We build field robots to order for single customers: vegetable growers and trial stations. Several of them want a small tracked robot that drives between the rows and spreads fertiliser granules, because tractors pack the wet soil in spring.

1. Volume is 20 a year. Every customer adds cameras or sensors of his own, and these must go on without drilling or redesign.
2. Carry 20 kg of granules: mostly compound fertiliser at about 1.05 kg a litre, sometimes urea at 0.75. One person fills it from sacks, so nothing may stand higher than 1,100 mm.
3. It works between rows 750 mm apart: at most 680 mm wide, and at most 950 mm long for the van.
4. Two people lift it into the van: 35 kg empty.
5. With a full load, drive at 0.45 m/s or more and turn on the spot. Drive and spread on slopes of 15° in any direction, and stand there with the power off.
6. Press on level soil with no more than 20 kPa on average, fully loaded. A 30 mm clod under one corner must not cost it its grip.
7. Spread 4 m wide, at up to 150 kg per hectare at working speed. The rate must follow the travel speed.
8. Run 1.3 hours at an average of 200 W. Our chargers suit 25.6 V batteries.
9. Nobody may reach moving parts through the filling opening (ISO 13857). A stop button must cut all drives even if one contact fails. The robot shows its running state.
10. It lives in rain, mud and fertiliser dust. The operator must be able to clear a blocked feed in the field with the load still aboard.
11. Cost to build: no more than €9,000 each, with any tooling paid off over the first 20.

## Design

**What the soil and the rows ask**

I size everything for 61 kg: 41 kg of robot, which is more than the brief wants, and 20 kg of granules. That is 598 N, or 150 N a corner.

Wheels lose on soil pressure. A wheel of 150 mm touches over perhaps 50 x 60 mm, which gives about 50 kPa. A short track with its end wheels 220 mm apart and a tread that is 54 mm wide at the ground gives 150 / (220 x 54) = 12.6 kPa, or about 14 with the tread's grooves taken off.

Two long tracks would also do for pressure, but a clod under a rigid 800 mm track lifts the whole side. So I take four short modules, each rocking on a pin. A 30 mm clod under one end wheel tips a module by asin(30/220) = 7.8°. The range is 15° with the outer end up and 9.5° with the inner end up. The smaller figure keeps the front and rear belts 22 mm apart when both inner ends rise.

The pivot lies 192 mm above the ground, so the track's pull tries to rear the module. Two cellular polyurethane springs per module centre it at about 0.8 Nm a degree. At 15° they push back with 12 Nm, while the empty robot's 101 N on one end wheel, 136 mm from the pivot, gives 14 Nm. The module therefore still follows the ground, but only just.

**A drive inside its own drum**

On a 15° climb the slope takes 155 N and soft soil perhaps 90 N: 61 N a track, or 3.7 Nm at the belt's 60 mm pitch radius. Turning on the spot is worse. Sideways scrub of 0.7 x 150 N, times 214/239 for the lever arms, is 94 N. With the same 22 N a track of soft soil's drag that makes 7.0 Nm. A flat 100 W motor with a 49:1 planetary gearbox gives 9 Nm rated and 12 peak, and 83 rpm moves the belt at 0.52 m/s.

The gearmotor's body is 76 mm long. Outside the side plate it would make the robot 706 mm wide; inboard it would hang at axle height in the mud. So it sits inside the drum, and only its tail stands under a shallow cover. The aluminium drum runs on a 6812 bearing round the motor's carrier and a 6805 on the inner plate, so the belt's pull passes the gearbox by. At 12 Nm the key presses on the hub with 2 kN over 20 x 1.5 mm, 67 MPa, which 6061-T6 takes with its yield of about 275.

The idler is acetal on two 6001 bearings. Eye bolts draw its axle outward, then an M5 screw at each end clamps it to the plate. At 4 kN and a friction of 0.15 that holds 600 N a side, against about 200 N of belt pull.

Scrub also loads the mount. 105 N at the ground, 235 mm below the cross beam's middle, is 25 Nm, and the weight adds 5. Over screws 20 mm apart that is 1.5 kN for a pair of M5s. The 16 mm pivot pin's polymer bushes see about 2.4 MPa.

**A frame that customers can add to**

A welded tube frame would be lighter, but it needs a jig, and new holes for each customer. I use 20 mm aluminium slot profile throughout: a base of 20 x 40, two 40 x 40 cross beams, a tower, and a rim round the hopper. It is sawn, drilled and tapped, and anything clamps on anywhere. The battery lies low on a 3 mm deck.

**From the hopper to the disc**

The hopper is formed from HDPE sheet over one tool, which 20 a year can carry and which fertiliser doesn't corrode. It hangs from ten screws on sleeves, 20 N each. The rim is 404 x 494 mm and the hopper holds 28.5 litres to the brim. Urea sets that height: 20 kg of it is 20 / 0.75 = 26.7 litres, and with a rim 50 mm lower the hopper would hold 20.6, or about 15 kg.

A plain adjustable opening is cheaper than a metering roller, but its flow doesn't follow the travel speed. A fluted roller of 50 x 50 mm carries 8 x 95 mm² x 43 mm = 33 cm³ a turn. At 0.52 m/s, 4 m and 150 kg per hectare I need 31 g/s; with urea that is 76 rpm, and the gearmotor gives 100. Its rated 2 Nm is 80 N at the roller's rim, for granules, seal, brush and lumps. A slide gate above the roller shuts off the load, so the end cap, roller and brush come out with the hopper full.

The disc is 186 mm across and turns at up to 1,500 rpm, so its rim moves at 14.6 m/s. Throwing 31 g/s takes 6.6 W, or 0.04 Nm, and the direct-drive motor is rated at 0.2. The head tilts nose-up by 21° and leans 10° to one side; its slotted tongues leave some adjustment. A shield closes the rear.

Housing, roller, inlet, disc and covers are powder-printed PA12. At these numbers moulds for them would eat the price. Plates are laser-cut 5052, the feed shaft and the axles are stainless.

**Power, cables and the stop**

A 25.6 V, 15 Ah lithium iron phosphate pack feeds a fused power board. Two relays in series switch the drives, and each stop button has a contact for each. There are two buttons, in series: one at the rear, and one on a front hopper post, about 470 mm above the disc, because from the front nobody should have to walk round a running robot to stop it. The same stop lets the spring-applied track brakes close. Each module gets one five-core cable with a slack bend at its pivot and a sealed plug. Inside the module a sealed tube takes the cores across the belt's loop to the driver. The control electronics sit in a stock IP65 case that comes off with two screws.

**Putting it together**

Base, beams and mount blocks come first. Each module is built on its outer plate: drive, idler right back, belt, rollers, then the inner plate. The 6805's housing is tightened after that plate, so that it takes its place from the hub. Then come the pivot pins, deck, tower, feeder, hopper, head and lights, and the rain cover last. For service, a module comes off with one clip, one flanged pin with its four screws, and one plug.

**Against the brief**

The model that follows has none of the changes that are still called for below. All hold up its release, the disc guard even trials.

- Attachments without drilling: met for mounting, by the slots. Missed for wiring: all four sockets of the control case are taken, so a further camera or sensor needs another rear plate. The case's blank front plate must take capped spare sockets, with inputs and supply to be worked out.
- Load: met on level ground, for compound fertiliser (20 kg is 19 litres, which ends about 60 mm below the brim) and for urea (26.7 litres, about 11 mm below it); whether it spills on slopes is to be tested.
- Size: met. 606 wide of 680, 1,045 high of 1,100, 798 long of 950, and about 850 with the outer track ends tipped up.
- Mass: missed. My tally is about 41 kg against 35; the four driven modules are the cause. Nothing cheap saves 6 kg. Question to the buyer: will 41 do, plus what the changes still to come add?
- Speed and turning: met on paper, 0.52 m/s against 0.45, and 7.0 of 9 Nm.
- Slopes: driving met on paper, with 7.4 of 9 Nm even if the rear pair has to pull alone. With the centre of mass at an estimated 515 mm, full of urea, it tips no sooner than 22° lengthwise and at about 27° sideways. Holding needs 0.05 Nm at each motor's brake; to be tested. Spreading uphill is missed: the feed tube falls at 32°, which a 15° climb cuts to 17°, and the hopper's 35° floor then keeps granules back. The tube needs 32 + 15 = 47° and the floor 35 + 15 = 50°, so the head and its rail must drop, the isolator and main fuse make way below them, and the rim rise further, by 55 mm at most; how far has to be worked out. Downhill, the tube runs. Across, with the right side uphill, it falls at only 28°, so the steeper tube must serve there too. Both ways some granules stay on the floor's downhill side; to be tested.
- Soil pressure: met, about 14 of 20 kPa.
- Clods: missed on paper by 0.3° of tipping; the grip is to be tested. The module on the clod tips 7.8°, and its pivot rises by 15 mm. With the inner wheel on the clod, that can tilt the frame 2° the other way: 9.8° of 9.5°, so the tall buffers must become lower, as far as the belts' gap allows. The frame has no other suspension, so a neighbouring track may hang light until frame and soil give. How far the frame twists has to be worked out; if too little, one cross beam must swing.
- Rate: met on paper, at 76 of 100 rpm with urea, if every flute fills; that has to be measured. The roller's controller shares the track drivers' bus, so that it can follow the travel speed. The 4 m width is to be tested, and so is an even spread with the disc leaning.
- Running time: 384 Wh / 200 W = 1.9 h against 1.3, met on paper; the pack's 25.6 V suits your chargers.
- Reach: not shown yet. The screen's 20 mm squares lie 125 mm above the roller, where 120 is asked; the hand-welded lugs and the screen's bending must stay within those 5 mm. Both have to be worked out, and the lugs set higher if they don't. The disc stays open to the front, so people must keep clear of it. A fixed hoop must guard it; its distance has to be worked out and the spread tested with it.
- Stop: met on paper, by two relays and two contacts in each button, from the rear and from the front.
- Running state: met, by a stack light on each side. One wouldn't do: from the right the control case hides the left one's upper tiers.
- Weather: seals, foam and membrane vents are fitted; to be tested. The hopper is open at the top, so a fitted cover of coated fabric keeps the rain off the granules. It lies over the bars and reaches 20 mm down outside the rim. Three screws hold its right edge to the rim's slot and a drawcord draws in the rest, so it folds back for filling and stays on the robot.
- Clearing a blockage under load: met at the roller and brush, by the gate; pushing it shut through packed granules is to be tested. Missed for the feed tube, which is held between two sockets and comes out only with the head. It must become two shorter halves under a sliding sleeve, so that each draws out by hand. The sleeve must take a key to free, because fingers can reach the roller once the tube is out. How it holds both halves has to be worked out together with the steeper tube.
- Cost: not costed, so the €9,000 stays open. Sawn profile, printed nylon, stock enclosure and a single forming tool serve it. Parts, labour and a twentieth of that tool have to be added up before release.

design.py (build123d, millimetres) builds the pieces and their assembly, and ends with product, the parts list, where each made piece names the folder of its shop programs. Its other words: bodies: what moves as one, the first standing still; joins: how the copies of a body hold; joints: a tree, each at 0 in the pose drawn; stops: copies that meet at the end of a range; couples: gears, screws, belts and cables; rolls: how it runs on the floor; cables: drawn only; order: each copy with the way it comes from, and how far; show: about six seconds of the product at work; along: threaded on before the wire is fixed; bends: pressed aside as the other moves; carries: the load of its use; yearly: how many are made in a year; spec: the ratings, loads, sizes and flows of such a product; drives: what moves each axis; tools: tool points with their payload. Part 1 of 4:

FILE: design.py
"""Four-track granule spreader: rocking track modules, T-slot tower, hopper, metering roller and spinning disc."""

import math
from collections import defaultdict
from contextlib import contextmanager

from build123d import *


# x runs across the robot, y toward its rear, z up. The spreading head is at -y.
X, Y, Z = Vector(1, 0, 0), Vector(0, 1, 0), Vector(0, 0, 1)
BOTH = (1, -1)
STANDING = (Align.CENTER, Align.CENTER, Align.MIN)
THIN, SHEET, THICK = 2, 3, 5  # gate, tray and strap; side plates, deck and shelf; head plate and light bracket
EDGE = 0.4  # lead-in on turned edges
CLEAR = {3: 3.4, 4: 4.5, 5: 5.5}
PITCH = {3: 0.5, 4: 0.7, 5: 0.8, 8: 1, 10: 1, 12: 1}
CLINCH_HOLE, INSERT_HOLE, INSERT_LONG = 5.4, 5, 8  # for M4 clinch nuts and heat-set inserts
PANEL_D, PANEL_FLAT, PANEL_FLANGE, PANEL_STEM, PANEL_LONG = 12, 5.4, 2.5, 7, 14  # M12 sockets to IEC 61076-2
PLUG_MOUTH, PLUG_KNEE, PLUG_TAIL = 7.5, 29.5, 28  # their angled plugs

# T-slot profile, 20 series, slot 6, core for M5
CELL, CORE, SLOT_MOUTH, SLOT_LIP, SLOT_WIDE, SLOT_DEEP = 20, 4.2, 6.2, 1.8, 11, 6.2
END_THREAD, CAP = 18, 3
SUNK_D, SUNK_GRIP = 9, CELL - SLOT_DEEP  # a screw across a profile is sunk until it bears on the solid core
LOCK_WASHER, WIDE_WASHER = (5.1, 8.8, 1.6), (5.3, 15, 1.2)  # bore, outside, thickness: DIN 7980 and ISO 7093
BRACKET, BRACKET_WALL, BRACKET_HOLE = 28, 4.5, 18

# Frame
BASE_LONG, BASE_WIDE, BASE_TOP = 674, 290, 295
RAIL_X = (BASE_WIDE - CELL) / 2
BASE_UNDER = BASE_TOP - 2 * CELL
POST_Y, POST_HIGH = 130, 425
TOWER_TOP = BASE_TOP + POST_HIGH
LOW_RAIL_Z, SHELF_RAIL_Z, STUB_Z, TOP_RAIL_Z = 465, 490, 535, 665
SHELF_SCREW_Y, STUB_LONG, TIE_X = (-95, 55), 75, 93
HEAD_SCREW_X = {1: (50, 66), -1: (-76, -60)}  # through the head's rail into each tongue
SPARE_SCREW_Z = (440, 516)  # in the outer slot of the front left post
HOPPER_POST_HIGH = 285
RIM_LONG, RIM_WIDE = 494, 404
RIM_X, RIM_Y = (RIM_WIDE - CELL) / 2, (RIM_LONG - CELL) / 2
RIM_Z = TOWER_TOP + HOPPER_POST_HIGH + CELL / 2
BAR_D, BAR_LONG, BAR_RISE, BAR_Y, CLAMP_SEAT = 11, 398, 7.5, (-150, 0, 150), 15
RAIN_COVER = (RIM_WIDE + 2, RIM_LONG + 2 * CAP, CELL + 19, 0.6)  # its inside, from the rim's underside to the top of the bar clamps, and its thickness

# Track module: x outward, y toward the middle of the robot, z from the wheel axes
MODULE_X, PIVOT_Y, AXLE_Z = 239, 214, 75
GAP = 35  # from the belt's middle to each side plate
WHEEL_Y, WHEEL_D = 110, 114
BELT_WIDE, CARCASS, TREAD_WIDE, LUG_WIDE, LUG_HIGH, LUG_LONG = 64, 6, 58, 12, 8, 10
TEETH, STRAIGHT_TEETH = 12, 7
NOTCH_WIDE, NOTCH_DEEP, NOTCH_LONG = 14, 11, 13
PIVOT_RISE, PIVOT_D = 117, 16
ROCK = {"Buffer": 15, "Tall buffer": 9.5}  # how far the idler's end and the drum's end rise; the belts of one side stay 22 apart
PLATE_HALF = [(135, -58), (158, -15), (158, 12), (136, 83), (58, 83), (48, 118), (14, 136)]
MODULE_RAIL_LONG, MODULE_RAIL_Z, MODULE_RAIL_SCREWS = 272, 73, (-115, -95, -75, 115)
ROLLER_D, ROLLER_Y, WHEEL_HALF = 46, 26, 19
ROLLER_Z = (ROLLER_D - WHEEL_D) / 2
SPACERS = [(42, 110), (-42, 110), (0, 30)]  # the upper two are the pivot's stops
TENSION_SLOT, TENSION_SLOT_WIDE = (-116, -83), 5.3  # for the axle's clamp screws; with the idler right back, the belt's lugs pass over both wheels
JACK_Y, JACK_SIDE, JACK_LONG, JACK_PITCH = -146, 12, 32, 20
JACK_OUT, JACK_EYE = 60, (5.1, 12, 6)  # eye bolt to DIN 444: its length; its eye's bore, outside and width
AXLE_WASHER = (5.3, 15, (JACK_SIDE - JACK_EYE[2]) / 2)  # spans the slot, and brings the eye in line with its block
JACK_X = GAP + SHEET + JACK_SIDE / 2
IDLER_POCKETS, POCKET_RING, POCKET_DEEP, POCKET_RIB, POCKET_R = 6, (21, 50), 16.5, 5, 5.5
GEARBOX_PCD, CARRIER_PCD, HUB_PCD, HOUSING_PCD, PIN_PCD = 42, 70, 76, 54, 27
HOUSING_HOLE, TAIL_HOLE = 5.5, 38.5  # the housing floats 0.75 each way until it is tightened on its bearing
GEARBOX_FACE, KEY, KEY_LONG, KEY_AT, KEYWAY, HUB_SET_AT = -16, 4, 20, -32, 7.8, -34  # key to DIN 6885, clamped by a set screw
DRUM_THREAD, BUFFER_THREAD = 9.5, 9
DOWEL, DOWEL_LONG, DOWEL_SEAT, DOWEL_DEEP = 4, 12, 3.97, 10  # two, tight in the hub, carry the torque into the drum
DRUM_GROOVE = (20, 88, 28)  # lightens the rim, and catches what passes the gap round the carrier
MUD_GROOVE = (-17, 83, 17)  # lets soil out from between drum and belt
LEAD_AT = (46, 18)  # where the cable crosses the belt's loop
DRIVER, DRIVER_THICK, DRIVER_SCREWS = (42, 80, -23, 1), 17, [(47, -4), (67, -18)]  # from and to along, from and to in height
DRIVER_PLUGS = {"Supply plug": (63, 10), "Motor plug": (74.5, 15)}  # in the driver's top edge: place along it, width
PLUG_THICK, PLUG_GRIP, PLUG_NOSE, PLUG_BARB = 8.5, 10, 7, 0.6
COVER_ENDS, COVER_HIGH, COVER_DEEP, COVER_WALL = (36, 152), 82, 24, 2.5
FOAM, FOAM_SET, FOAM_WIDE, VENT_D = 3, 2, 4, 3  # each cover squeezes its foam until its bosses land, and breathes through a membrane
COVER_SCREWS, COVER_SEAT = [(46, 30), (46, -30), (WHEEL_Y, 35), (WHEEL_Y, -35), (145, 0)], 20
RELIEF_PCD, RELIEF_D, RELIEF_DEEP = 2 * (COVER_SCREWS[-1][0] - WHEEL_Y), 3.8, 3  # room in the carrier for the tips of the cover's screws
MOUNT_WIDE, MOUNT_HALF = 67, [(12, -15), (28, 16), (47, 16), (47, 30), (22, 63)]
MOUNT_BORE, MOUNT_GRIP, MOUNT_HEAD = 18, 15, 9.5
MOUNT_CORE = (16, 60)  # a lightening hole, closed by the beam's end
BUFFER_X, BUFFER_Y, BUFFER_D, BUFFER_HIGH = 26, 41, 12, {"Buffer": 8, "Tall buffer": 12}  # two to each stop rod, close to its ends
SPRING_Y, SPRING_D, SPRING_FREE = SPACERS[0][0], 20, 20  # right over its rod, which seats itself in the bare end
MOUNT_POCKET_X, MOUNT_POCKET = (-20, 0, 20), (14, 27, 36)  # width, inner end, floor
MOUNT_FORK, MOUNT_HOLLOW = 40, (44, 7, 26)  # between its lugs; width, corner and roof of the hollow above
BEAM_LONG = 2 * MODULE_X - MOUNT_WIDE
BEAM_RISE = BASE_UNDER - CELL - AXLE_Z - PIVOT_RISE
TRACK_RATIO = 49

# Hopper: height, half width, front, rear, corner radius of its outside
THROAT_Y, HOPPER_WALL = -25, 3
HOPPER_TOP = RIM_Z + CELL / 2
HOPPER_ROWS = [(721, 37, -86, 23, 25), (731, 38, -87, 24, 26), (755, 72, -121, 58, 60),
               (795, 97, -137, 116, 58), (940, RIM_X - 12, 12 - RIM_Y, RIM_Y - 12, 47), (HOPPER_TOP, RIM_X - 10, 10 - RIM_Y, RIM_Y - 10, 49)]
SEAM_Y = (70, 45)  # at the collar, at the knee
SEAM_R, SEAM_DEEP, SEAM_END = 9, 1.5, 12
COLLAR_HOLES, COLLAR_PITCH, COLLAR_HOLE = (8, 11), 35, 4  # a row along each end and side of the collar; the second from each corner takes a screw, and so does a side's middle
COLLAR_X, COLLAR_Y = ([COLLAR_PITCH * (k - (count - 1) / 2) for k in range(count)] for count in COLLAR_HOLES)
HOPPER_SCREW_X, HOPPER_SCREW_Y = (COLLAR_X[1], COLLAR_X[-2]), (COLLAR_Y[1], 0, COLLAR_Y[-2])
SCREEN_Z, SCREEN_THICK, SCREEN_MESH, SCREEN_WEB = 822, 2, 20, 4  # keeps lumps back, and fingers 125 from the roller, as ISO 13857 asks
SCREEN_SCREW_Y, SCREEN_HOLE = 68, 5.5  # it is a fixed guard to ISO 14120: four screws hold it, in lugs that are welded to the hopper's sides
LUG, LUG_SCREW = (22, 18, 16), 15  # reach, height and width; from the hopper's wall to the screw
HOPPER_SLEEVE, HOPPER_HOLE = (5.3, 10, 4), 10.2  # the hopper hangs on sleeves, so that its screws clamp metal

# Feeder, about the metering roller's axis
FEED_AT = Vector(0, THROAT_Y, 672)
FEED_D, FEED_HALF, FEED_BORE, FEED_WALL, FEED_PCD, FEED_SCREW_ANGLES = 76, 33, 52, 4.5, 64, (170, 260, 350)
FEED_MOTOR_PCD, FEED_MOTOR_RISE, FEED_MOTOR_LONG = 32, 10, 98
FEED_RAIL_Y, FEED_RAIL_Z, FEED_TAB_X, FEED_TAB_THICK = 54, TOWER_TOP - CELL / 2, 20, 9.5
FLUTES, FLUTE_WIDE, FLUTE_ROOT, FLUTE_HALF = 8, 13, 16, 21.5
FEED_HEX, FEED_PIN, FEED_PIN_AT = 14, 3, -17
BRUSH_ANGLE, BRISTLES, BRUSH_BACK = 20, (24.5, 36.5, 8), (44, 16)  # above the rear; the bristles' tips, roots and width; the back's end and width
BRISTLE_ROWS, BRISTLE_ROW = 3, 1.5
RELIEF_R = 33  # behind the brush, so that no rigid edge meets a full flute
GATE_Z, GATE_LONG, GATE_TRAVEL, GATE_PLAY = 45, 106, 72, 0.5
GATE_OPEN = HOPPER_ROWS[0][1] - HOPPER_WALL  # its leading edge
GATE_EDGES, GATE_GUIDES, GATE_LEDGE = (-62, 49), (52, 64), 4  # front and rear: its blade's edges, and where their guides end; what each edge lies on
GATE_WALL, GATE_ARM = 4, 14  # the slot is in an arm that runs outside the lane's front wall, clear of the granules
GATE_SCREW = (58, GATE_EDGES[0] - GATE_WALL - 2 * GATE_PLAY - GATE_ARM / 2)
GATE_GRIP = (60, 18)  # width and depth of the lip that it is pulled and pushed by; with the gate shut, the roller slides out under it
THUMB_SCREW = (-12, 4, 0, 10, 12, 20, 24)  # its grip hangs free below the gate
LANE_END = GATE_TRAVEL - GATE_OPEN + GATE_PLAY  # the lane is blind at -x, and what the gate pushes there runs off into the chamber
CHAMBER = [(8, FLUTE_HALF, -24, 27, 4), (22, FLUTE_HALF, -37, 28, 6), (39, 31, -53, 41, 6),
           (GATE_Z - GATE_PLAY, LANE_END, GATE_EDGES[0] + GATE_LEDGE, GATE_EDGES[1] - GATE_LEDGE, 6)]  # rows as the hopper's
OUTLET = [(-56, 14, -14, 14, 13), (-14, FLUTE_HALF, -14, 30, 4)]
DRAIN_AT, DRAIN_SLOPE, DRAIN_LONG, DRAIN_BORE = Vector(0, -42, 25), 50, 42, 30
DRAIN_EARS, DRAIN_EAR, DRAIN_FLANGE = 24, 12, 4  # the drain leads to the roller, so its plug takes a key to open
TUBE_D, TUBE_BORE, DUCT_D, ELBOW_R, SOCKET = 34, 30, 40, 24, 16
SPOUT_KNEE = Vector(0, THROAT_Y, 592)

# Spreading head, about the middle of its plate's underside
HEAD_TILT, HEAD_LEAN, HEAD_Z = 21, 10, 439
HEAD_D, HEAD_BACK, HEAD_BEND, HEAD_RADIUS = 208, 100, 101, 7.5
BEND_OUTSIDE = HEAD_RADIUS + THICK
TONGUE_X, TONGUE_WIDE, TONGUE_END, TONGUE_SLOT = 62, 32, 13, 6
HEAD_Y = -POST_Y - CELL / 2 - BEND_OUTSIDE * (1 + math.sin(math.radians(HEAD_TILT))) - HEAD_BEND * math.cos(math.radians(HEAD_TILT))
HEAD = Pos(0, HEAD_Y, HEAD_Z) * Rot(0, -HEAD_LEAN, 0) * Rot(-HEAD_TILT, 0, 0)
DROP, INLET_HIGH, INLET_FLANGE, INLET_EARS = (-26, 42), 70, 4, 27
DISC_D, DISC_Z, DISC_THICK, VANES, VANE_HIGH, DISC_PCD, DISC_SET_AT = 186, -28, 3, 4, 15, 29, -13
DISC_MOTOR_PCD, DISC_MOTOR_HIGH = 29, 104
END_WASHER, END_SCREW_DEEP = (3.2, 9, 0.8), 8  # a screw in the shaft's end draws the hub against the shaft's shoulder
SHIELD_R, SHIELD_ARC, SHIELD_HIGH, SHIELD_SCREWS, SHIELD_SCREW_R = 100, 190, 30, (10, 90, 170), 91

# Deck, battery and boxes
DECK_Y, DECK_SCREW_Y = 165, 100
DECK_TOP = BASE_TOP + SHEET
VOLTS = 25.6
BATTERY, BATTERY_Y = (160, 170, 90), 72
TERMINAL_X, TERMINAL_Y = 55, -67
TRAY_LIP, STRAP_WIDE, STRAP_FOOT, STRAP_SCREW, PAD, PAD_SET = 20, 40, 112, 100, 3, 2.5
POWER_AT, POWER_BOARD, POWER_HOLES, POWER_RISE = (-22, -81), (110, 100), (48, 45), 7
POWER_COVER, POWER_SCREWS = (150, 109, 42), (68, 47.5)
POWER_PORTS = {"supply": (1, -25), "front left": (1, -5), "link": (1, 14), "rear left": (1, 33),
               "spreader": (-1, -25), "front right": (-1, -5), "stop": (-1, 14), "rear right": (-1, 33)}  # side, y
POWER_PEGS = {**{name: (6.6, (-4.2, 4.2)) for name in POWER_PORTS if name != "supply"},
              "spreader": (6.6, (0,)), "link": (4.7, (-3.85, 3.85)), "stop": (4.7, (0,))}  # each socket's pegs: from the edge, along it
ENTRY_HIGH, ENTRY_SQUEEZE, SUPPLY_CORES = 20, 0.6, 3.6
ENTRIES = {"Entry seal": (13, 5.8, (0,)), "Twin entry seal": (17, 4.3, (-SUPPLY_CORES, SUPPLY_CORES))}  # notch, bore, cables
ISOLATOR_AT, ISOLATOR_HIGH, FUSE_AT, FOOT_PITCH = (80, -138), 58, (-65, -152), 30
CABLE_CLAMPS = {(s, e): (s * 118, e * (DECK_Y - 9)) for s in BOTH for e in BOTH}
PORT_Z = DECK_TOP + 14  # the cables' height at the power board
CASE, CASE_Y, CASE_WALL, CASE_BOSS, CASE_PORT, END_PLATE = (56, 122, 196), -13, 2, 9, 5, 3
GASKET, GASKET_SET, CASE_THREAD = 1, 0.8, 12
CASE_END = CASE[2] / 2 + GASKET_SET + END_PLATE
CASE_AT = Vector(BASE_WIDE / 2 - CASE[0] / 2, CASE_Y, SHELF_RAIL_Z + CELL / 2 + CASE[1] / 2)
CARD_X, CARD, CARD_SOCKETS, BOARD = 13, (195, 114), (-64, 74), 1.6
CASE_SOCKETS = {name: (-4, z) for name, z in (("Link", 33), ("Light", 11), ("Radio", -11), ("Camera", -33))}
COMPUTER_HOLES = [(y, z) for y in (-40, 40) for z in (-25, 25)]
COMPUTER_HOLE, SEAL_RING, SEAL_LIP = 4.3, (6.2, 9, 1), (4.1, 6.2, 1.3)  # a bonded seal under each head: bore, outside and thickness of its ring and its lip
CASE_VENT = (-16, 44)  # in the rear plate, behind a membrane
LIGHT_AT, LIGHT_D, LIGHT_BASE, LIGHT_TIER, LIGHT_PCD, LIGHT_SCREWS = (190, 35), 42, 118, 42, 32, 30
LIGHT_HOLE = 10  # for its cable, in a bush
LIGHT_TURNS = {1: Pos(), -1: Pos(0, 135) * Rot(0, 0, 180)}  # the right light has the left one's bracket, turned round, and stands behind the camera
LIGHT_SPLIT_AT, LIGHT_SPLIT_LONG = Vector(122, 152, 560), 32  # where one cable becomes two
CAMERA_AT, RADIO_AT, SHELF_SPAN = (-179, -80), (-RAIL_X, -52), (-207, -112, -116, 67)
CONTROLLER_X, CONTROLLER_SET_BACK, CONTROLLER_EARS = 51, 27, 38
STOP_X, STOP_EARS, FRONT_STOP_Z = -72, 38, 940
COUPLER, COUPLER_EYE, COUPLER_NOSE, COUPLER_X = (42, 24, 15), 12, 18, 168
DISC_COUPLER_AT, CHARGE_PLUG_AT = Vector(-80, (CELL + COUPLER[2]) / 2 - POST_Y, STUB_Z), Vector(162, -257, 238)
LEAD_CLIP_AT, LEAD_CLIP_EYE = Vector(BASE_WIDE / 2, -222, BASE_TOP - CELL / 2), (10, 4)
CHARGE_FUSE_AT, CHARGE_FUSE_LONG = Vector(104, -70, 340), 32

# Turned pieces: (diameters outside, diameters inside), each from one end to the other as z, d, z, d, ... z
# Seats in acetal are 0.09 tight, and each bearing is trapped between shoulders besides. The 6805 slides in its housing and the 6800 on its shaft, so that both covers lift off
# The drum is aluminium: its R7 seat opens 0.001 a kelvin against the 6812's ring, and is tight to 70 C; the hub is 0.09 tight in it, and grows with it
DRUM = ((-32, WHEEL_D, 32), (-32, 87.91, -26, 68, -12, 75, 8, 77.95, 18, 80, 32))
HUB = ((-45, 25.01, -38, 28.5, -30, 88, -26, 26, -21), (-45, 12.02, -21))
HUB_BACK, HUB_FACE = HUB[0][4], HUB[0][6]
CARRIER = ((-20, 59, 8, 60.01, 18, 63, 25, 78, GAP, 60, 37.5), (-20, 32.05, GEARBOX_FACE, 53, 21, 57, 37.5))
CARRIER_FLANGE, CARRIER_PILOT = CARRIER[0][6], CARRIER[0][-2]
HOUSING = ((-49, 43, -41, 64, -GAP - SHEET), (-49, 0, -47, 32, -45.3, 37.01, -GAP - SHEET))
LEAD_THREAD, LEAD_RING, LEAD_SEAT = 9, (9, 1.5), 1.2  # a hollow screw draws the tube hard onto the outer plate, so the seat's depth alone squeezes the ring, by 20%
LEAD_SEAT_D = LEAD_RING[0] + 2 * LEAD_RING[1]
LEAD_TUBE = ((PANEL_FLANGE - GAP, 15, GAP), (PANEL_FLANGE - GAP, 7, GAP))  # carries the cable past the drum
HOLLOW_SCREW, HOLLOW_HEAD = ((-11, 8, 0), (-11, 5.5, 0)), (10, 2.5)  # across its flats, high
IDLER = ((-WHEEL_HALF, WHEEL_D, WHEEL_HALF), (-WHEEL_HALF, 27.91, -11, 24, 11, 27.91, WHEEL_HALF))
IDLER_AXLE = ((-GAP, 11.95, -WHEEL_HALF, 12.01, -11, 15, 11, 12.01, WHEEL_HALF, 11.95, GAP), ())  # an M5 screw in each end clamps it to the plate
IDLER_SLEEVE = ((WHEEL_HALF, 16, GAP), (WHEEL_HALF, 12.1, GAP))
ROLLER = ((-WHEEL_HALF, ROLLER_D, WHEEL_HALF), (-WHEEL_HALF, 21.91, -12, 18.5, 12, 21.91, WHEEL_HALF))
ROLLER_AXLE = ((-GAP, 7.95, -WHEEL_HALF, 8.007, -12, 11, 12, 8.007, WHEEL_HALF, 7.95, GAP), ())
ROLLER_SLEEVE = ((WHEEL_HALF, 12, GAP), (WHEEL_HALF, 8.1, GAP))
SPACER = ((-GAP, 8, GAP), ())
SPACER_THREAD = 11
PIN = ((-43, PIVOT_D - 0.03, 38, 38, 41, 14, 46), (-43, 9, 32, 0, 46))
PIN_GROOVE = (-39.45, 12, -38.1)  # for an E-clip, DIN 6799
MOTOR_CAP = ((-39, FEED_D, -FEED_HALF, FEED_BORE - 0.4, -26), (-39, 22.05, -36, 12, -33, 16, -26))  # seat for a lip seal to DIN 3760
BEARING_CAP = ((26, FEED_BORE - 0.4, FEED_HALF, FEED_D, 39), (26, 18.99, 32, 15, 34, 0, 39))
FEED_ROLLER = ((-25, 50, 25), ())
FEED_SHAFT = ((-25, 16.2, 25, 12.5, 27, 9.98, 33), (-25, 8.02, -8, 7.8, -6, 0, 33))  # from hexagon bar
DISC_HUB = ((DISC_Z, 12, -25, 40, -20, 18, -6), (DISC_Z, 6.02, -6))

BEARINGS = {"608": (8, 12.5, 22, 7), "6001": (12, 17.1, 28, 8), "6800": (10, 12.9, 19, 5), "6805": (25, 28.8, 37, 7), "6812": (60, 65, 78, 10)}  # bore, ring, outside, width

# Sawn profiles: cells across and high, length, tapped ends, screw holes as (the head's side, offset, place along)
POSTS = {1: "Tower post", -1: "Mirrored tower post"}
PROFILES = {
    "Base side rail": (1, 2, BASE_LONG, False, [(X, v, s * (BASE_LONG - CELL) / 2) for s in BOTH for v in (-10, 10)]),
    "Base end rail": (1, 2, BASE_WIDE - 2 * CELL, True, []),
    "Cross beam": (2, 2, BEAM_LONG, True, [(-Y, v, s * RAIL_X) for s in BOTH for v in (-10, 10)]),
    "Side rail": (1, 1, 2 * PIVOT_Y, False, [(Y, 0, s * (PIVOT_Y - 10)) for s in BOTH]),
    **{name: (1, 1, POST_HIGH, False, [(side, 0, z - BASE_TOP - POST_HIGH / 2) for side, z in ((X, LOW_RAIL_Z), (Y * hand, SHELF_RAIL_Z))]) for hand, name in POSTS.items()},
    "Tower cross rail": (1, 1, BASE_WIDE - 2 * CELL, True, []),
    "Head rail": (1, 1, BASE_WIDE - 2 * CELL, True, [(X, 0, x) for s in BOTH for x in HEAD_SCREW_X[s]]),
    "Shelf rail": (1, 1, 2 * POST_Y - CELL, True, [(-Y, 0, y) for y in SHELF_SCREW_Y]),
    "Stub rail": (1, 1, STUB_LONG, False, []),
    "Cradle rail": (1, 1, RIM_LONG - 2 * CELL, False, []),
    "Feeder rail": (1, 1, BASE_WIDE, False, [(-Y, 0, s * RAIL_X) for s in BOTH]),
    "Hopper post": (1, 1, HOPPER_POST_HIGH, False, []),
    "Rim side rail": (1, 1, RIM_LONG, False, [(X, 0, s * RIM_Y) for s in BOTH]),
    "Rim end rail": (1, 1, RIM_WIDE - 2 * CELL, True, []),
    "Module rail": (1, 1, MODULE_RAIL_LONG, False, []),
}


# ---------------------------------------------------------------- shared geometry

def ring_of(pcd, count=4, start=45, at=(0, 0)):
    """Points on a bolt circle."""
    turns = [math.radians(start + 360 * k / count) for k in range(count)]
    return [(at[0] + pcd / 2 * math.cos(a), at[1] + pcd / 2 * math.sin(a)) for a in turns]


def mirrored(half):
    return half + [(-u, v) for u, v in half[::-1]]


def contour(sizes, way, edge=EDGE):
    """(r, z) along a stepped diameter, its exposed corners broken; way is 1 outside and -1 in a bore."""
    zs, rs, points = sizes[::2], [d / 2 for d in sizes[1::2]], []
    for k, r in enumerate(rs):
        ends = []
        for z, inward, near in ((zs[k], 1, k - 1), (zs[k + 1], -1, k + 1)):
            step = way * (r - rs[near]) if 0 <= near < len(rs) else 1
            across, along = (step, 2 * edge) if step < 2 * edge else (edge, edge)  # a low step becomes a lead-in cone
            ends.append([(r - way * across, z), (r, z + inward * along)][::inward] if r and edge and step > 0 else [(r, z)])
        points += ends[0] + ends[1]
    return [p for p, q in zip(points, [None] + points) if not q or math.dist(p, q) > 1e-6]


def half_section(piece, edge=EDGE):
    """The sketch that a turned piece is revolved from."""
    outside, inside = piece
    bore = contour(inside or (outside[0], 0, outside[-1]), -1, edge)
    with BuildSketch(Plane.XZ) as section:
        Polygon(*contour(outside, 1, edge), *bore[::-1], align=None)
    return section.sketch


def drilled(d, points, start, end):
    """Plain holes along z, to be subtracted."""
    return [Solid.make_cylinder(d / 2, abs(end - start), Plane((*p, min(start, end)))) for p in points]


def rod(d, a, b):
    a, b = Vector(a), Vector(b)
    return Solid.make_cylinder(d / 2, (b - a).length, Plane(a, z_dir=b - a))


def tapped(d, at, way, deep):
    """A blind thread, with the tap drill's run-on beyond it."""
    at, way = Vector(at), Vector(way)
    return [rod(d, at, at + way * deep), rod(d - PITCH[d], at, at + way * (deep + 3 * PITCH[d]))]


def block(x0, x1, y0, y1, z0, z1):
    return Solid.make_box(x1 - x0, y1 - y0, z1 - z0, Plane((x0, y0, z0)))


def folded(points, thick, plane):
    """The edge of a bent sheet about its middle line, bent at a radius of one thickness."""
    with BuildSketch(plane) as edge:
        with BuildLine():
            FilletPolyline(*points, radius=1.5 * thick)
        trace(line_width=thick)
    return edge.sketch


def panel_hole(turn):
    """An M12 socket's hole; the flat that keeps the socket from turning lies toward this angle."""
    with BuildSketch() as hole:
        Circle(PANEL_D / 2 + 0.15)
        with Locations(Rot(0, 0, turn) * Pos(PANEL_FLAT + 0.15, 0)):
            Rectangle(PANEL_D, PANEL_D, align=(Align.MIN, Align.CENTER), mode=Mode.SUBTRACT)
    return hole.sketch


def foam_blank(outline, screws, d):
    """A cover's seal, with an eye round the spigot of each boss."""
    with BuildSketch() as blank:
        add(outline())
        add(outline(FOAM_WIDE), mode=Mode.SUBTRACT)
        with Locations(*screws):
            Circle(d / 2 + 4.3)
            Circle(d / 2 + 1.4, mode=Mode.SUBTRACT)
    return blank.sketch


def cover_bosses(screws, d, high):
    """A cover's screw bosses, and their spigots, which pass the foam."""
    return drilled(d + 8, screws, 0, high - 1) + drilled(d + 2.6, screws, -FOAM_SET, 0)


# ---------------------------------------------------------------- frame

def cell_centres(wide, high):
    return [(CELL * (i - (wide - 1) / 2), CELL * (k - (high - 1) / 2)) for i in range(wide) for k in range(high)]


def profile_outline(wide, high):
    """Outline and hollows of a T-slot profile."""
    slot = [(SLOT_MOUTH / 2, 0), (SLOT_MOUTH / 2, SLOT_LIP), (SLOT_WIDE / 2, SLOT_LIP), (SLOT_WIDE / 2, 3.3), (2.6, SLOT_DEEP)]
    slot = [(-u, v) for u, v in slot] + slot[::-1]
    outline = []
    for quarter, (cells, other) in enumerate([(wide, high), (high, wide)] * 2):
        half, out = CELL * cells / 2, CELL * other / 2
        side = [(0.8 - half, -out), *[(u + x, v - out) for x, _ in cell_centres(cells, 1) for u, v in slot], (half - 0.8, -out)]
        for _ in range(quarter):
            side = [(-v, u) for u, v in side]
        outline += side
    arm = [(6.2, -3.3), (8, -2.7), (8, 2.7), (6.2, 3.3), (2.6, 6.2)]
    hollows = {(1, 1): [], (1, 2): [mirrored([(2.6, -6.2), *arm[:1], (8, -2.7), (8, 2.7), *arm[3:]])]}
    cross = [(18, -2.7), (18, 2.7), (16.2, 3.3), (12.6, 6.2), (6.2, 6.2), (6.2, 12.6), (3.3, 16.2)]
    hollows[2, 2] = [[p for turn in (1, 1j, -1, -1j) for u, v in cross for p in [((complex(u, v) * turn).real, (complex(u, v) * turn).imag)]]]
    return outline, hollows[wide, high]


def profile_holes(name):
    """Each screw hole across a profile: where it starts, its way, its length."""
    wide, high, _, _, holes = PROFILES[name]
    return [(Vector(side.X * CELL * wide / 2, v, z), -side, CELL * wide) if side.X else (Vector(v, side.Y * CELL * high / 2, z), -side, CELL * high) for side, v, z in holes]


def make_profile(name):
    wide, high, long, threaded, _ = PROFILES[name]
    outline, hollows = profile_outline(wide, high)
    with BuildPart() as part:
        with BuildSketch():
            Polygon(*outline, align=None)
            for hollow in hollows:
                Polygon(*hollow, align=None, mode=Mode.SUBTRACT)
            with Locations(*cell_centres(wide, high)):
                Circle(CORE / 2, mode=Mode.SUBTRACT)
        extrude(amount=long / 2, both=True)
        for at, way, deep in profile_holes(name):
            add([rod(CLEAR[5], at, at + way * deep), rod(SUNK_D, at, at + way * (deep - SUNK_GRIP))], mode=Mode.SUBTRACT)
        for s in BOTH if threaded else ():
            add(drilled(5, cell_centres(wide, high), s * long / 2, s * (long / 2 - END_THREAD)), mode=Mode.SUBTRACT)
    return part.part


def make_corner_bracket():
    with BuildPart() as part:
        with BuildSketch():
            Polygon((0, 0), (BRACKET, 0), (BRACKET, BRACKET_WALL), (BRACKET_WALL, BRACKET), (0, BRACKET), align=None)
        extrude(amount=CELL / 2, both=True)
        add(block(BRACKET_WALL, BRACKET, BRACKET_WALL, BRACKET, -7.5, 7.5), mode=Mode.SUBTRACT)
        for a, b in ((X, Y), (Y, X)):
            add(rod(CLEAR[5], a * BRACKET_HOLE, a * BRACKET_HOLE + b * BRACKET_WALL), mode=Mode.SUBTRACT)
    return part.part


def make_t_nut():
    """z = 0 is the profile's face, x runs along the slot."""
    with BuildPart() as part:  # the spring ball that keeps it where it is set isn't drawn
        with BuildSketch(Plane.YZ):
            Polygon(*mirrored([(3.3, -5.1), (5, -3.4), (5, -SLOT_LIP), (2.9, -SLOT_LIP), (2.9, -0.6)]), align=None)
        extrude(amount=5, both=True)
        Cylinder(2.5, 12, mode=Mode.SUBTRACT)
    return part.part


def make_end_cap(high):
    with BuildPart() as part:
        with BuildSketch():
            RectangleRounded(CELL, CELL * high, 1.5)
        extrude(amount=CAP)
        chamfer(part.edges().group_by(Axis.Z)[-1], 0.8)
        add(drilled(CORE + 0.06, cell_centres(1, high), 0, -6))  # ribbed pegs, drawn plain
    return part.part


def make_cable_tie():
    """Round a profile along z; its head and tail lie toward +x."""
    strap, wide = 1.2, 3.6
    with BuildPart() as part:
        with BuildSketch():
            RectangleRounded(CELL + 2 * strap, CELL + 2 * strap, strap)
            Rectangle(CELL, CELL, mode=Mode.SUBTRACT)
        extrude(amount=wide / 2, both=True)
        add([block(CELL / 2 + 0.5, CELL / 2 + 5, -9, -4, -3, 3), block(CELL / 2 + 2.5, CELL / 2 + 2.5 + strap, -25, -8, -wide / 2, wide / 2)])
    return part.part


def make_top_bar():
    with BuildPart() as part:
        Cylinder(BAR_D / 2, BAR_LONG)
        for s in BOTH:
            add(rod(CLEAR[5], (0, -BAR_D, s * RIM_X), (0, BAR_D, s * RIM_X)), mode=Mode.SUBTRACT)
    return part.part


def make_rain_cover():
    """Coated fabric, from its hem up; the drawcord in the hem isn't drawn."""
    wide, long, high, wall = RAIN_COVER
    with BuildPart() as part:
        Box(wide + 2 * wall, long + 2 * wall, high + wall, align=STANDING)
        Box(wide, long, high, align=STANDING, mode=Mode.SUBTRACT)
        add([rod(CLEAR[5], (-wide, y, CELL / 2), (0, y, CELL / 2)) for y in BAR_Y], mode=Mode.SUBTRACT)
        add([block(-wide, 0, s * RIM_Y - 5, s * RIM_Y + 5, 0, CELL / 2 + 5) for s in BOTH], mode=Mode.SUBTRACT)  # round the heads of the rim's screws
    return part.part


def make_bar_clamp():
    """x points away from the bar."""
    with BuildPart() as part:
        with BuildSketch(Plane.YZ):
            Ellipse(17, 19)
            split(bisect_by=Plane.XZ, keep=Keep.BOTTOM)
        extrude(amount=CELL / 2, both=True)
        fillet(part.edges().filter_by(GeomType.ELLIPSE), 2.5)
        add(rod(BAR_D + 0.3, (-CELL, 0, BAR_RISE), (BAR_LONG / 2 - RIM_X + 0.5, 0, BAR_RISE)), mode=Mode.SUBTRACT)
        add(drilled(CLEAR[5], [(0, 0)], 0, CELL) + drilled(10.2, [(0, 0)], CLAMP_SEAT, CELL), mode=Mode.SUBTRACT)
    return part.part


# ---------------------------------------------------------------- track module

def plate_holes(outer):
    """A side plate's cut holes, and those that are drilled or tapped afterwards, by diameter."""
    axle = (WHEEL_Y, 0)
    cut = [(CLEAR[5], (y, MODULE_RAIL_Z)) for y in MODULE_RAIL_SCREWS]
    cut += [(CLEAR[4], p) for p in [*SPACERS, *[(s * ROLLER_Y, ROLLER_Z) for s in BOTH], *[(JACK_Y, s * JACK_PITCH / 2) for s in BOTH]]]
    if not outer:
        return cut + [(TAIL_HOLE, axle)], [(CLINCH_HOLE, p) for p in ring_of(HOUSING_PCD, at=axle)]
    cut += [(HOLLOW_SCREW[0][1] + 0.2, LEAD_AT), (CARRIER_PILOT + 0.2, axle)]
    threads = [(3, p) for p in [*ring_of(PIN_PCD, at=(0, PIVOT_RISE)), *COVER_SCREWS, *DRIVER_SCREWS]]
    return cut + [(CLEAR[4], p) for p in ring_of(CARRIER_PCD, at=axle)], threads


def plate_blank(outer):
    with BuildSketch() as blank:
        Polygon(*mirrored(PLATE_HALF), align=None)
        fillet(blank.vertices().group_by(Axis.Y)[-1], 15)
        fillet([v for v in blank.vertices() if (abs(round(v.X, 3)), round(v.Y, 3)) in PLATE_HALF], 5)
        with Locations((sum(TENSION_SLOT) / 2, 0)):
            SlotCenterToCenter(TENSION_SLOT[1] - TENSION_SLOT[0], TENSION_SLOT_WIDE, mode=Mode.SUBTRACT)
        for d, at in plate_holes(outer)[0]:
            with Locations(at):
                Circle(d / 2, mode=Mode.SUBTRACT)
        if not outer:
            add(Pos(*LEAD_AT) * panel_hole(90), mode=Mode.SUBTRACT)
    return blank.sketch


def make_side_plate(outer):
    with BuildPart() as part:
        extrude(plate_blank(outer), SHEET / 2, both=True)
        for d, at in [(PIVOT_D, (0, PIVOT_RISE)), *plate_holes(outer)[1]]:
            add(drilled(d, [at], -SHEET, SHEET), mode=Mode.SUBTRACT)
    return part.part


def belt_stations():
    """A frame on the belt's inside at each pitch, y outward, and whether it lies on a wheel."""
    stations = []
    for turn in (0, 180):
        stations += [(Rot(0, 0, turn) * Pos(WHEEL_Y * (2 * k / STRAIGHT_TEETH - 1), WHEEL_D / 2), False) for k in range(1, STRAIGHT_TEETH)]
        stations += [(Rot(0, 0, turn) * Pos(WHEEL_Y, 0) * Rot(0, 0, -360 * k / TEETH) * Pos(0, WHEEL_D / 2), 0 < k < TEETH / 2) for k in range(TEETH // 2 + 1)]
    return stations


def make_track_belt():
    with BuildPart() as lug:
        with BuildSketch(Plane.XY.offset(BELT_WIDE / 2 - LUG_WIDE)):
            with Locations((0, LUG_LONG / 2 - LUG_HIGH)):
                Circle(LUG_LONG / 2)
                Rectangle(LUG_LONG, LUG_HIGH - LUG_LONG / 2 + 2, align=(Align.CENTER, Align.MIN))
        extrude(amount=LUG_WIDE)
        mirror(about=Plane.XY)
    grooves = {}
    for bent, wide in ((False, 4), (True, 9)):  # the grooves open round the wheels
        wave = [(-2, -32), (-2, -16), (2, -8), (2, 8), (-2, 16), (-2, 32)]
        with BuildPart() as groove:
            with BuildSketch(Plane.XZ.offset(-CARCASS - 1)):
                Polygon(*[(u + wide / 2, v) for u, v in wave], *[(u - wide / 2, v) for u, v in wave[::-1]], align=None)
            extrude(amount=-20)
        grooves[bent] = groove.part
    with BuildPart() as part:
        with BuildSketch():
            SlotCenterToCenter(2 * WHEEL_Y, 2 * AXLE_Z)
        extrude(amount=TREAD_WIDE / 2, both=True)
        chamfer(part.edges().filter_by(Plane.XY), 2)
        add([at * grooves[bent] for at, bent in belt_stations()], mode=Mode.SUBTRACT)
        with BuildSketch():
            SlotCenterToCenter(2 * WHEEL_Y, WHEEL_D + 2 * CARCASS)
        extrude(amount=BELT_WIDE / 2, both=True)
        with BuildSketch():
            SlotCenterToCenter(2 * WHEEL_Y, WHEEL_D)
        extrude(amount=BELT_WIDE, both=True, mode=Mode.SUBTRACT)
        add([at * lug.part for at, _ in belt_stations()])
    return part.part


def notches(count, root, wide):
    """Round-bottomed slots that open outward."""
    with BuildSketch() as slots:
        with PolarLocations(root + wide, count):
            SlotOverall(2 * wide, wide)
    return slots.sketch


def hub_dowels(at=(0, 0)):
    return ring_of(HUB_PCD, 2, 0, at)


def make_drive_drum():
    half, (start, root, end) = BELT_WIDE / 2, MUD_GROOVE
    with BuildPart() as part:
        revolve(half_section(DRUM), Axis.Z)
        revolve(half_section((DRUM_GROOVE, ()), 0), Axis.Z, mode=Mode.SUBTRACT)
        revolve(half_section(((start, WHEEL_D + 2, end), (start, root, end)), 0), Axis.Z, mode=Mode.SUBTRACT)
        for z in (-half, half - NOTCH_LONG):
            extrude(Pos(0, 0, z) * notches(TEETH, WHEEL_D / 2 - NOTCH_DEEP, NOTCH_WIDE), NOTCH_LONG, mode=Mode.SUBTRACT)
        for p in ring_of(HUB_PCD):
            add(tapped(4, (*p, HUB_FACE), Z, DRUM_THREAD), mode=Mode.SUBTRACT)
        add(drilled(DOWEL + 0.1, hub_dowels(), HUB_FACE, HUB_FACE + DOWEL_DEEP), mode=Mode.SUBTRACT)
    return part.part


def make_drive_hub():
    with BuildPart() as part:
        revolve(half_section(HUB), Axis.Z)
        add(block(0, KEYWAY, -KEY / 2, KEY / 2, HUB[0][0], HUB[0][-1]), mode=Mode.SUBTRACT)  # keyway to DIN 6885
        add(rod(4, (KEYWAY, 0, HUB_SET_AT), (HUB[0][3], 0, HUB_SET_AT)), mode=Mode.SUBTRACT)
        add(drilled(CLEAR[4], ring_of(HUB_PCD), HUB_BACK, HUB_FACE) + drilled(DOWEL_SEAT, hub_dowels(), HUB_BACK, HUB_FACE), mode=Mode.SUBTRACT)
    return part.part


def make_motor_carrier():
    with BuildPart() as part:
        revolve(half_section(CARRIER), Axis.Z)
        add(drilled(CLEAR[4], ring_of(GEARBOX_PCD), CARRIER[0][0], GEARBOX_FACE), mode=Mode.SUBTRACT)
        add(drilled(4, ring_of(CARRIER_PCD), CARRIER_FLANGE, GAP), mode=Mode.SUBTRACT)
        add(drilled(RELIEF_D, ring_of(RELIEF_PCD, start=0), GAP - RELIEF_DEEP, GAP), mode=Mode.SUBTRACT)
    return part.part


def make_bearing_housing():
    with BuildPart() as part:
        revolve(half_section(HOUSING), Axis.Z)
        add(drilled(HOUSING_HOLE, ring_of(HOUSING_PCD), HOUSING[0][2], HOUSING[0][-1]), mode=Mode.SUBTRACT)
    return part.part


def make_lead_tube():
    with BuildPart() as part:
        revolve(half_section(LEAD_TUBE), Axis.Z)
        add(tapped(10, Z * LEAD_TUBE[0][0], Z, LEAD_THREAD), mode=Mode.SUBTRACT)
        add([rod(LEAD_SEAT_D, Z * GAP, Z * (GAP - LEAD_SEAT)), rod(HOLLOW_SCREW[0][1], Z * GAP, Z * (GAP - LEAD_SEAT - LEAD_THREAD))], mode=Mode.SUBTRACT)
    return part.part


def idler_pocket():
    """One pocket between two of the idler's ribs, about +x."""
    with BuildSketch() as pocket:
        Circle(POCKET_RING[1])
        Circle(POCKET_RING[0], mode=Mode.SUBTRACT)
        for s in BOTH:
            with Locations(Rot(0, 0, s * 180 / IDLER_POCKETS) * Pos(0, s * (WHEEL_D - POCKET_RIB) / 2)):
                Rectangle(2 * WHEEL_D, WHEEL_D, mode=Mode.SUBTRACT)
        fillet([v for v in pocket.vertices() if abs(v.Y) > 1], POCKET_R)
    return pocket.sketch


def make_idler():
    with BuildPart() as part:
        revolve(half_section(IDLER), Axis.Z)
        for z in (-WHEEL_HALF, WHEEL_HALF - POCKET_DEEP):
            for at in PolarLocations(0, IDLER_POCKETS).local_locations:
                extrude(Pos(0, 0, z) * at * idler_pocket(), POCKET_DEEP, mode=Mode.SUBTRACT)
    return part.part


def make_turned(piece):
    """Sleeves and road rollers: nothing but their section."""
    with BuildPart() as part:
        revolve(half_section(piece), Axis.Z)
    return part.part


def make_tie(piece, screw=4):
    """Axles and spacer rods, tapped at both ends."""
    with BuildPart() as part:
        revolve(half_section(piece), Axis.Z)
        for s in BOTH:
            add(tapped(screw, Z * s * GAP, Z * -s, SPACER_THREAD), mode=Mode.SUBTRACT)
    return part.part


def make_jack_block():
    with BuildPart() as part:
        Box(JACK_SIDE, JACK_LONG, JACK_SIDE)
        add(drilled(4, [(0, s * JACK_PITCH / 2) for s in BOTH], -JACK_SIDE, JACK_SIDE), mode=Mode.SUBTRACT)
        add(rod(CLEAR[5], X * -JACK_SIDE, X * JACK_SIDE), mode=Mode.SUBTRACT)
    return part.part


def make_pivot_pin():
    start, d, end = PIN_GROOVE
    with BuildPart() as part:
        revolve(half_section(PIN), Axis.Z)
        revolve(half_section(((start, PIVOT_D + 2, end), (start, d, end)), 0), Axis.Z, mode=Mode.SUBTRACT)
        add(drilled(CLEAR[3], ring_of(PIN_PCD), PIN[0][2], PIN[0][4]), mode=Mode.SUBTRACT)
    return part.part


def mount_outline():
    with BuildSketch() as outline:
        Polygon(*mirrored(MOUNT_HALF), align=None)
        fillet([v for v in outline.vertices() if (abs(round(v.X)), round(v.Y)) in MOUNT_HALF[:2]], 10)
    return outline.sketch


def mount_screws():
    return [(u, v + BEAM_RISE) for u, v in cell_centres(2, 2)]


def wing_seats(x, y, sides=BOTH):
    """Under the block's wings, where its buffers and springs are screwed in."""
    return [Vector(s * y, MOUNT_HALF[1][1], e * x) for s in sides for e in (BOTH if x else (0,))]


def make_mount_block():
    """z along the pivot, outward; y up."""
    half, (wide, inner, floor) = MOUNT_WIDE / 2, MOUNT_POCKET
    with BuildPart() as part:
        extrude(mount_outline(), half, both=True)
        Cylinder(MOUNT_BORE / 2, MOUNT_WIDE, mode=Mode.SUBTRACT)
        for s in BOTH:
            with Locations(Plane.XY.offset(half) if s > 0 else Plane((0, 0, -half), z_dir=-Z)):
                CounterSinkHole(MOUNT_BORE / 2, MOUNT_BORE / 2 + 0.5, 2, 90)
        for seat in wing_seats(BUFFER_X, BUFFER_Y) + wing_seats(0, SPRING_Y):
            add(tapped(4, seat, Y, BUFFER_THREAD), mode=Mode.SUBTRACT)
        add(drilled(CLEAR[5], mount_screws(), -half, half) + drilled(MOUNT_HEAD, mount_screws(), MOUNT_GRIP - half, half), mode=Mode.SUBTRACT)
        add(drilled(MOUNT_CORE[0], [(0, BEAM_RISE)], -half, MOUNT_CORE[1] - half), mode=Mode.SUBTRACT)
        with BuildSketch(Plane.XZ.offset(-floor)):
            with Locations(*[(s * (inner + wide * 1.5), x) for s in BOTH for x in MOUNT_POCKET_X]):
                SlotOverall(3 * wide, wide)
        extrude(amount=-2 * CELL, mode=Mode.SUBTRACT)
        with BuildSketch(Plane.XZ.offset(-MOUNT_HALF[1][1])):
            Rectangle(4 * BUFFER_Y, MOUNT_FORK)
        extrude(amount=2 * CELL, mode=Mode.SUBTRACT)
        with BuildSketch(Plane.XZ.offset(-MOUNT_HOLLOW[2])):
            RectangleRounded(MOUNT_HOLLOW[0], MOUNT_FORK, MOUNT_HOLLOW[1])
        extrude(amount=CELL, mode=Mode.SUBTRACT)
    return part.part


def cover_outline(inset=0):
    start, end = COVER_ENDS
    with BuildSketch() as outline:
        with Locations(((start + end) / 2, 0)):
            Rectangle(end - start - 2 * inset, COVER_HIGH - 2 * inset)
        fillet(outline.vertices().group_by(Axis.X)[-1], 38 - inset)
        fillet(outline.vertices().group_by(Axis.X)[0], 18 - inset)
    return outline.sketch


def make_drive_cover():
    with BuildPart() as part:
        extrude(cover_outline(), COVER_DEEP)
        fillet(part.edges().group_by(Axis.Z)[-1], 2.5)
        extrude(Pos(0, 0, FOAM) * cover_outline(COVER_WALL), COVER_DEEP - COVER_WALL - FOAM, mode=Mode.SUBTRACT)
        extrude(cover_outline(FOAM_WIDE), FOAM, mode=Mode.SUBTRACT)  # its rim is as wide as the foam
        add(cover_bosses(COVER_SCREWS, 3, COVER_DEEP))
        add(drilled(CLEAR[3], COVER_SCREWS, -FOAM_SET, COVER_DEEP) + drilled(6.5, COVER_SCREWS, COVER_SEAT, COVER_DEEP), mode=Mode.SUBTRACT)
        add(rod(VENT_D, (COVER_ENDS[0], 0, COVER_DEEP / 2), (COVER_ENDS[0] + COVER_WALL, 0, COVER_DEEP / 2)), mode=Mode.SUBTRACT)
    return part.part


def gasket_blank():
    return foam_blank(cover_outline, COVER_SCREWS, 3)


def make_cover_gasket():
    with BuildPart() as part:
        extrude(gasket_blank(), FOAM)
    return part.part


# ---------------------------------------------------------------- hopper and feeder

def hopper_inside():
    """The hopper's rows, one wall further in."""
    heights = [row[0] for row in HOPPER_ROWS]

    def walls(sizes):
        """Each stretch of one side as its slope, and its inner face's size at z = 0."""
        slopes = [(b - a) / (v - u) for a, b, u, v in zip(sizes, sizes[1:], heights, heights[1:])]
        return [(slope, size - slope * z - HOPPER_WALL * math.hypot(1, slope)) for slope, size, z in zip(slopes, sizes, heights)]

    sides = [walls([s * row[k] for row in HOPPER_ROWS]) for k, s in ((1, 1), (2, -1), (3, 1))]
    sides.append(walls([(x + (rear - front) / 2 - 2 * r) / math.sqrt(2) + r for _, x, front, rear, r in HOPPER_ROWS]))
    rows, last = [], len(heights) - 1
    for k, z in enumerate(heights):
        pairs = [(side[max(k - 1, 0)], side[min(k, last - 1)]) for side in sides]
        z += {0: -5, last: 5}.get(k) or sum(HOPPER_WALL * (a[0] + b[0]) / (math.hypot(1, a[0]) + math.hypot(1, b[0])) for a, b in pairs) / 4
        x, front, rear, corner = (slope * z + base for slope, base in (min(pair) for pair in pairs))
        rows.append((z, x, -front, rear, ((x + (front + rear) / 2) / math.sqrt(2) - corner) / (math.sqrt(2) - 1)))
    return rows


def row_outline(row, grow=0.0):
    """One row of a funnel, at its height."""
    z, x, front, rear, r = row
    with BuildSketch(Plane.XY.offset(z)) as outline:
        with Locations((0, (front + rear) / 2)):
            RectangleRounded(2 * (x + grow), rear - front + 2 * grow, r + grow)
    return outline.sketch


def funnel(rows, grow=0.0):
    with BuildPart() as part:
        loft([row_outline(row, grow) for row in rows], ruled=True)
    return part.part

def hopper_body(rows, seam):
    """The funnel through these rows, with its stiffening seams pressed in."""
    (z0, x0, front0, rear0, _), (z1, x1, front1, rear1, _) = HOPPER_ROWS[3:5]
    lines = [((s * x0, (front0 + rear0) / 2 + e * SEAM_Y[1], z0), (s * x1, e * SEAM_Y[0], z1), Vector(s * (z1 - z0), 0, x0 - x1)) for s in BOTH for e in BOTH]
    lines += [((0, y0, z0), (0, y1, z1), Vector(0, math.copysign(z1 - z0, y0), -abs(y1 - y0))) for y0, y1 in ((front0, front1), (rear0, rear1))]
    with BuildPart() as body:
        add(funnel(rows))
        for a, b, out in lines:
            a, b = (Vector(p) + out.normalized() * (SEAM_R - SEAM_DEEP) for p in (a, b))
            with BuildSketch(Plane((a + b) / 2, x_dir=b - a, z_dir=out.cross(b - a))):
                SlotCenterToCenter((b - a).length - 2 * SEAM_END, 2 * seam)
                Rectangle(RIM_LONG, 2 * seam, align=(Align.CENTER, Align.MAX), mode=Mode.SUBTRACT)
            revolve(axis=Axis(a, b - a), mode=Mode.SUBTRACT)
    return body.part


def hopper_screws():
    """Where each screw meets the rim's inner face, and the way into the hopper."""
    sides = [(Vector(s * (RIM_X - CELL / 2), y, RIM_Z), X * -s) for s in BOTH for y in HOPPER_SCREW_Y]
    return sides + [(Vector(x, e * (RIM_Y - CELL / 2), RIM_Z), Y * -e) for e in BOTH for x in HOPPER_SCREW_X]


def collar_holes():
    """Where each small hole lies on the rim's inner face, and the way into the hopper."""
    sides = [(Vector(s * (RIM_X - CELL / 2), y, RIM_Z), X * -s) for s in BOTH for y in COLLAR_Y if y not in HOPPER_SCREW_Y]
    return sides + [(Vector(x, e * (RIM_Y - CELL / 2), RIM_Z), Y * -e) for e in BOTH for x in COLLAR_X if x not in HOPPER_SCREW_X]


def make_hopper():
    with BuildPart() as part:
        add(hopper_body(HOPPER_ROWS, SEAM_R))
        add(hopper_body(hopper_inside(), SEAM_R + HOPPER_WALL), mode=Mode.SUBTRACT)
        add([rod(HOPPER_HOLE, at - way, at + way * 6) for at, way in hopper_screws()], mode=Mode.SUBTRACT)
        add([rod(COLLAR_HOLE, at - way, at + way * 6) for at, way in collar_holes()], mode=Mode.SUBTRACT)
    return part.part


def screen_row():
    """The hopper's inside at the screen's height, and the slope of each of its sizes."""
    low, high = hopper_inside()[3:5]
    slopes = [(b - a) / (high[0] - low[0]) for a, b in zip(low, high)]
    return [size + slope * (SCREEN_Z - low[0]) for size, slope in zip(low, slopes)], slopes


def screen_screws():
    (_, x, front, rear, _), _ = screen_row()
    return [Vector(s * (x - LUG_SCREW), (front + rear) / 2 + e * SCREEN_SCREW_Y) for s in BOTH for e in BOTH]


def lug_outline():
    """About the mouth of its hole: x toward the hopper's wall, y up."""
    (reach, high, _), slope = LUG, screen_row()[1][1]
    return [(LUG_SCREW - reach, 0), (LUG_SCREW - reach, -high), (LUG_SCREW - slope * high, -high), (LUG_SCREW, 0)]


def make_screen_lug():
    with BuildPart() as part:
        with BuildSketch():
            Polygon(*lug_outline(), align=None)
        extrude(amount=LUG[2] / 2, both=True)
        add(rod(INSERT_HOLE, (0, 0, 0), Y * -LUG[1]), mode=Mode.SUBTRACT)
    return part.part


def screen_blank():
    """It lies on its lugs, between the six seams inside the hopper."""
    (_, x, front, rear, r), slopes = screen_row()
    x, front, rear = (size - math.copysign(SEAM_DEEP * math.hypot(1, slope), size) for size, slope in zip((x, front, rear), slopes[1:]))
    pitch, straight = SCREEN_MESH + SCREEN_WEB, (x - r, (rear - front) / 2 - r)
    grid = GridLocations(pitch, pitch, *[int((size - SCREEN_WEB) // pitch) for size in (2 * x, rear - front)]).local_locations
    meshes = [at for at in grid if math.hypot(*[max(abs(u) + SCREEN_MESH / 2 - flat, 0) for u, flat in zip(at.position, straight)]) < r - SCREEN_WEB]
    meshes = [at for at in meshes if all((at.position + Y * (front + rear) / 2 - p).length > SCREEN_MESH for p in screen_screws())]
    with BuildSketch() as blank:
        with Locations((0, (front + rear) / 2)):
            RectangleRounded(2 * x, rear - front, r)
            with Locations(*meshes):
                Rectangle(SCREEN_MESH, SCREEN_MESH, mode=Mode.SUBTRACT)
        with Locations(*screen_screws()):
            Circle(SCREEN_HOLE / 2, mode=Mode.SUBTRACT)
    return blank.sketch


def make_hopper_screen():
    with BuildPart() as part:
        extrude(screen_blank(), SCREEN_THICK)
    return part.part


INLET_FOOT = (HEAD * Pos(*DROP, THICK)).position
HEAD_UP = Plane(HEAD).z_dir
INLET_KNEE = INLET_FOOT + HEAD_UP * INLET_HIGH
TUBE_WAY = (SPOUT_KNEE - INLET_KNEE).normalized()  # uphill
TUBE_LONG = round((SPOUT_KNEE - INLET_KNEE).length) - 2 * ELBOW_R
TUBE_SEAT = ((SPOUT_KNEE - INLET_KNEE).length - TUBE_LONG) / 2  # from each knee to the tube's end
INLET = Plane(INLET_FOOT, x_dir=TUBE_WAY - HEAD_UP * TUBE_WAY.dot(HEAD_UP), z_dir=HEAD_UP)


def elbow(d, start, knee, way):
    """A duct from start round the knee to the mouth of the tube's socket."""
    with BuildPart() as duct:
        with BuildLine() as path:
            FilletPolyline(start, knee, knee + way * (TUBE_SEAT + SOCKET), radius=ELBOW_R)
        with BuildSketch(Plane(start, z_dir=knee - start)):
            Circle(d / 2)
        sweep(path=path.line)
    return duct.part


def socket(knee, way):
    return rod(TUBE_D + 0.3, knee + way * TUBE_SEAT, knee + way * (TUBE_SEAT + SOCKET + 1))


DRAIN_WAY = (-Y).rotate(Axis.X, DRAIN_SLOPE)
DRAIN_MOUTH = Plane(DRAIN_AT + DRAIN_WAY * DRAIN_LONG, x_dir=X, z_dir=DRAIN_WAY)
GATE_TOP = GATE_Z + THIN
GATE_BOSS = GATE_TOP + 2 + INSERT_LONG


def drain_screws():
    return [(s * DRAIN_EARS, 0) for s in BOTH]


def drain_flange():
    with BuildSketch() as flange:
        Circle(DRAIN_BORE / 2 + 3)
        SlotCenterToCenter(2 * DRAIN_EARS, DRAIN_EAR)
    return flange.sketch


def feed_screws():
    return [ring_of(FEED_PCD, 1, angle)[0] for angle in FEED_SCREW_ANGLES]


def feed_motor_screws():
    return ring_of(FEED_MOTOR_PCD, 2, 0, (0, FEED_MOTOR_RISE))


def brush_block(start, end, wide):
    """Across the housing, on the brush's radius."""
    return block(-FEED_HALF, FEED_HALF, start, end, -wide / 2, wide / 2).rotate(Axis.X, BRUSH_ANGLE)
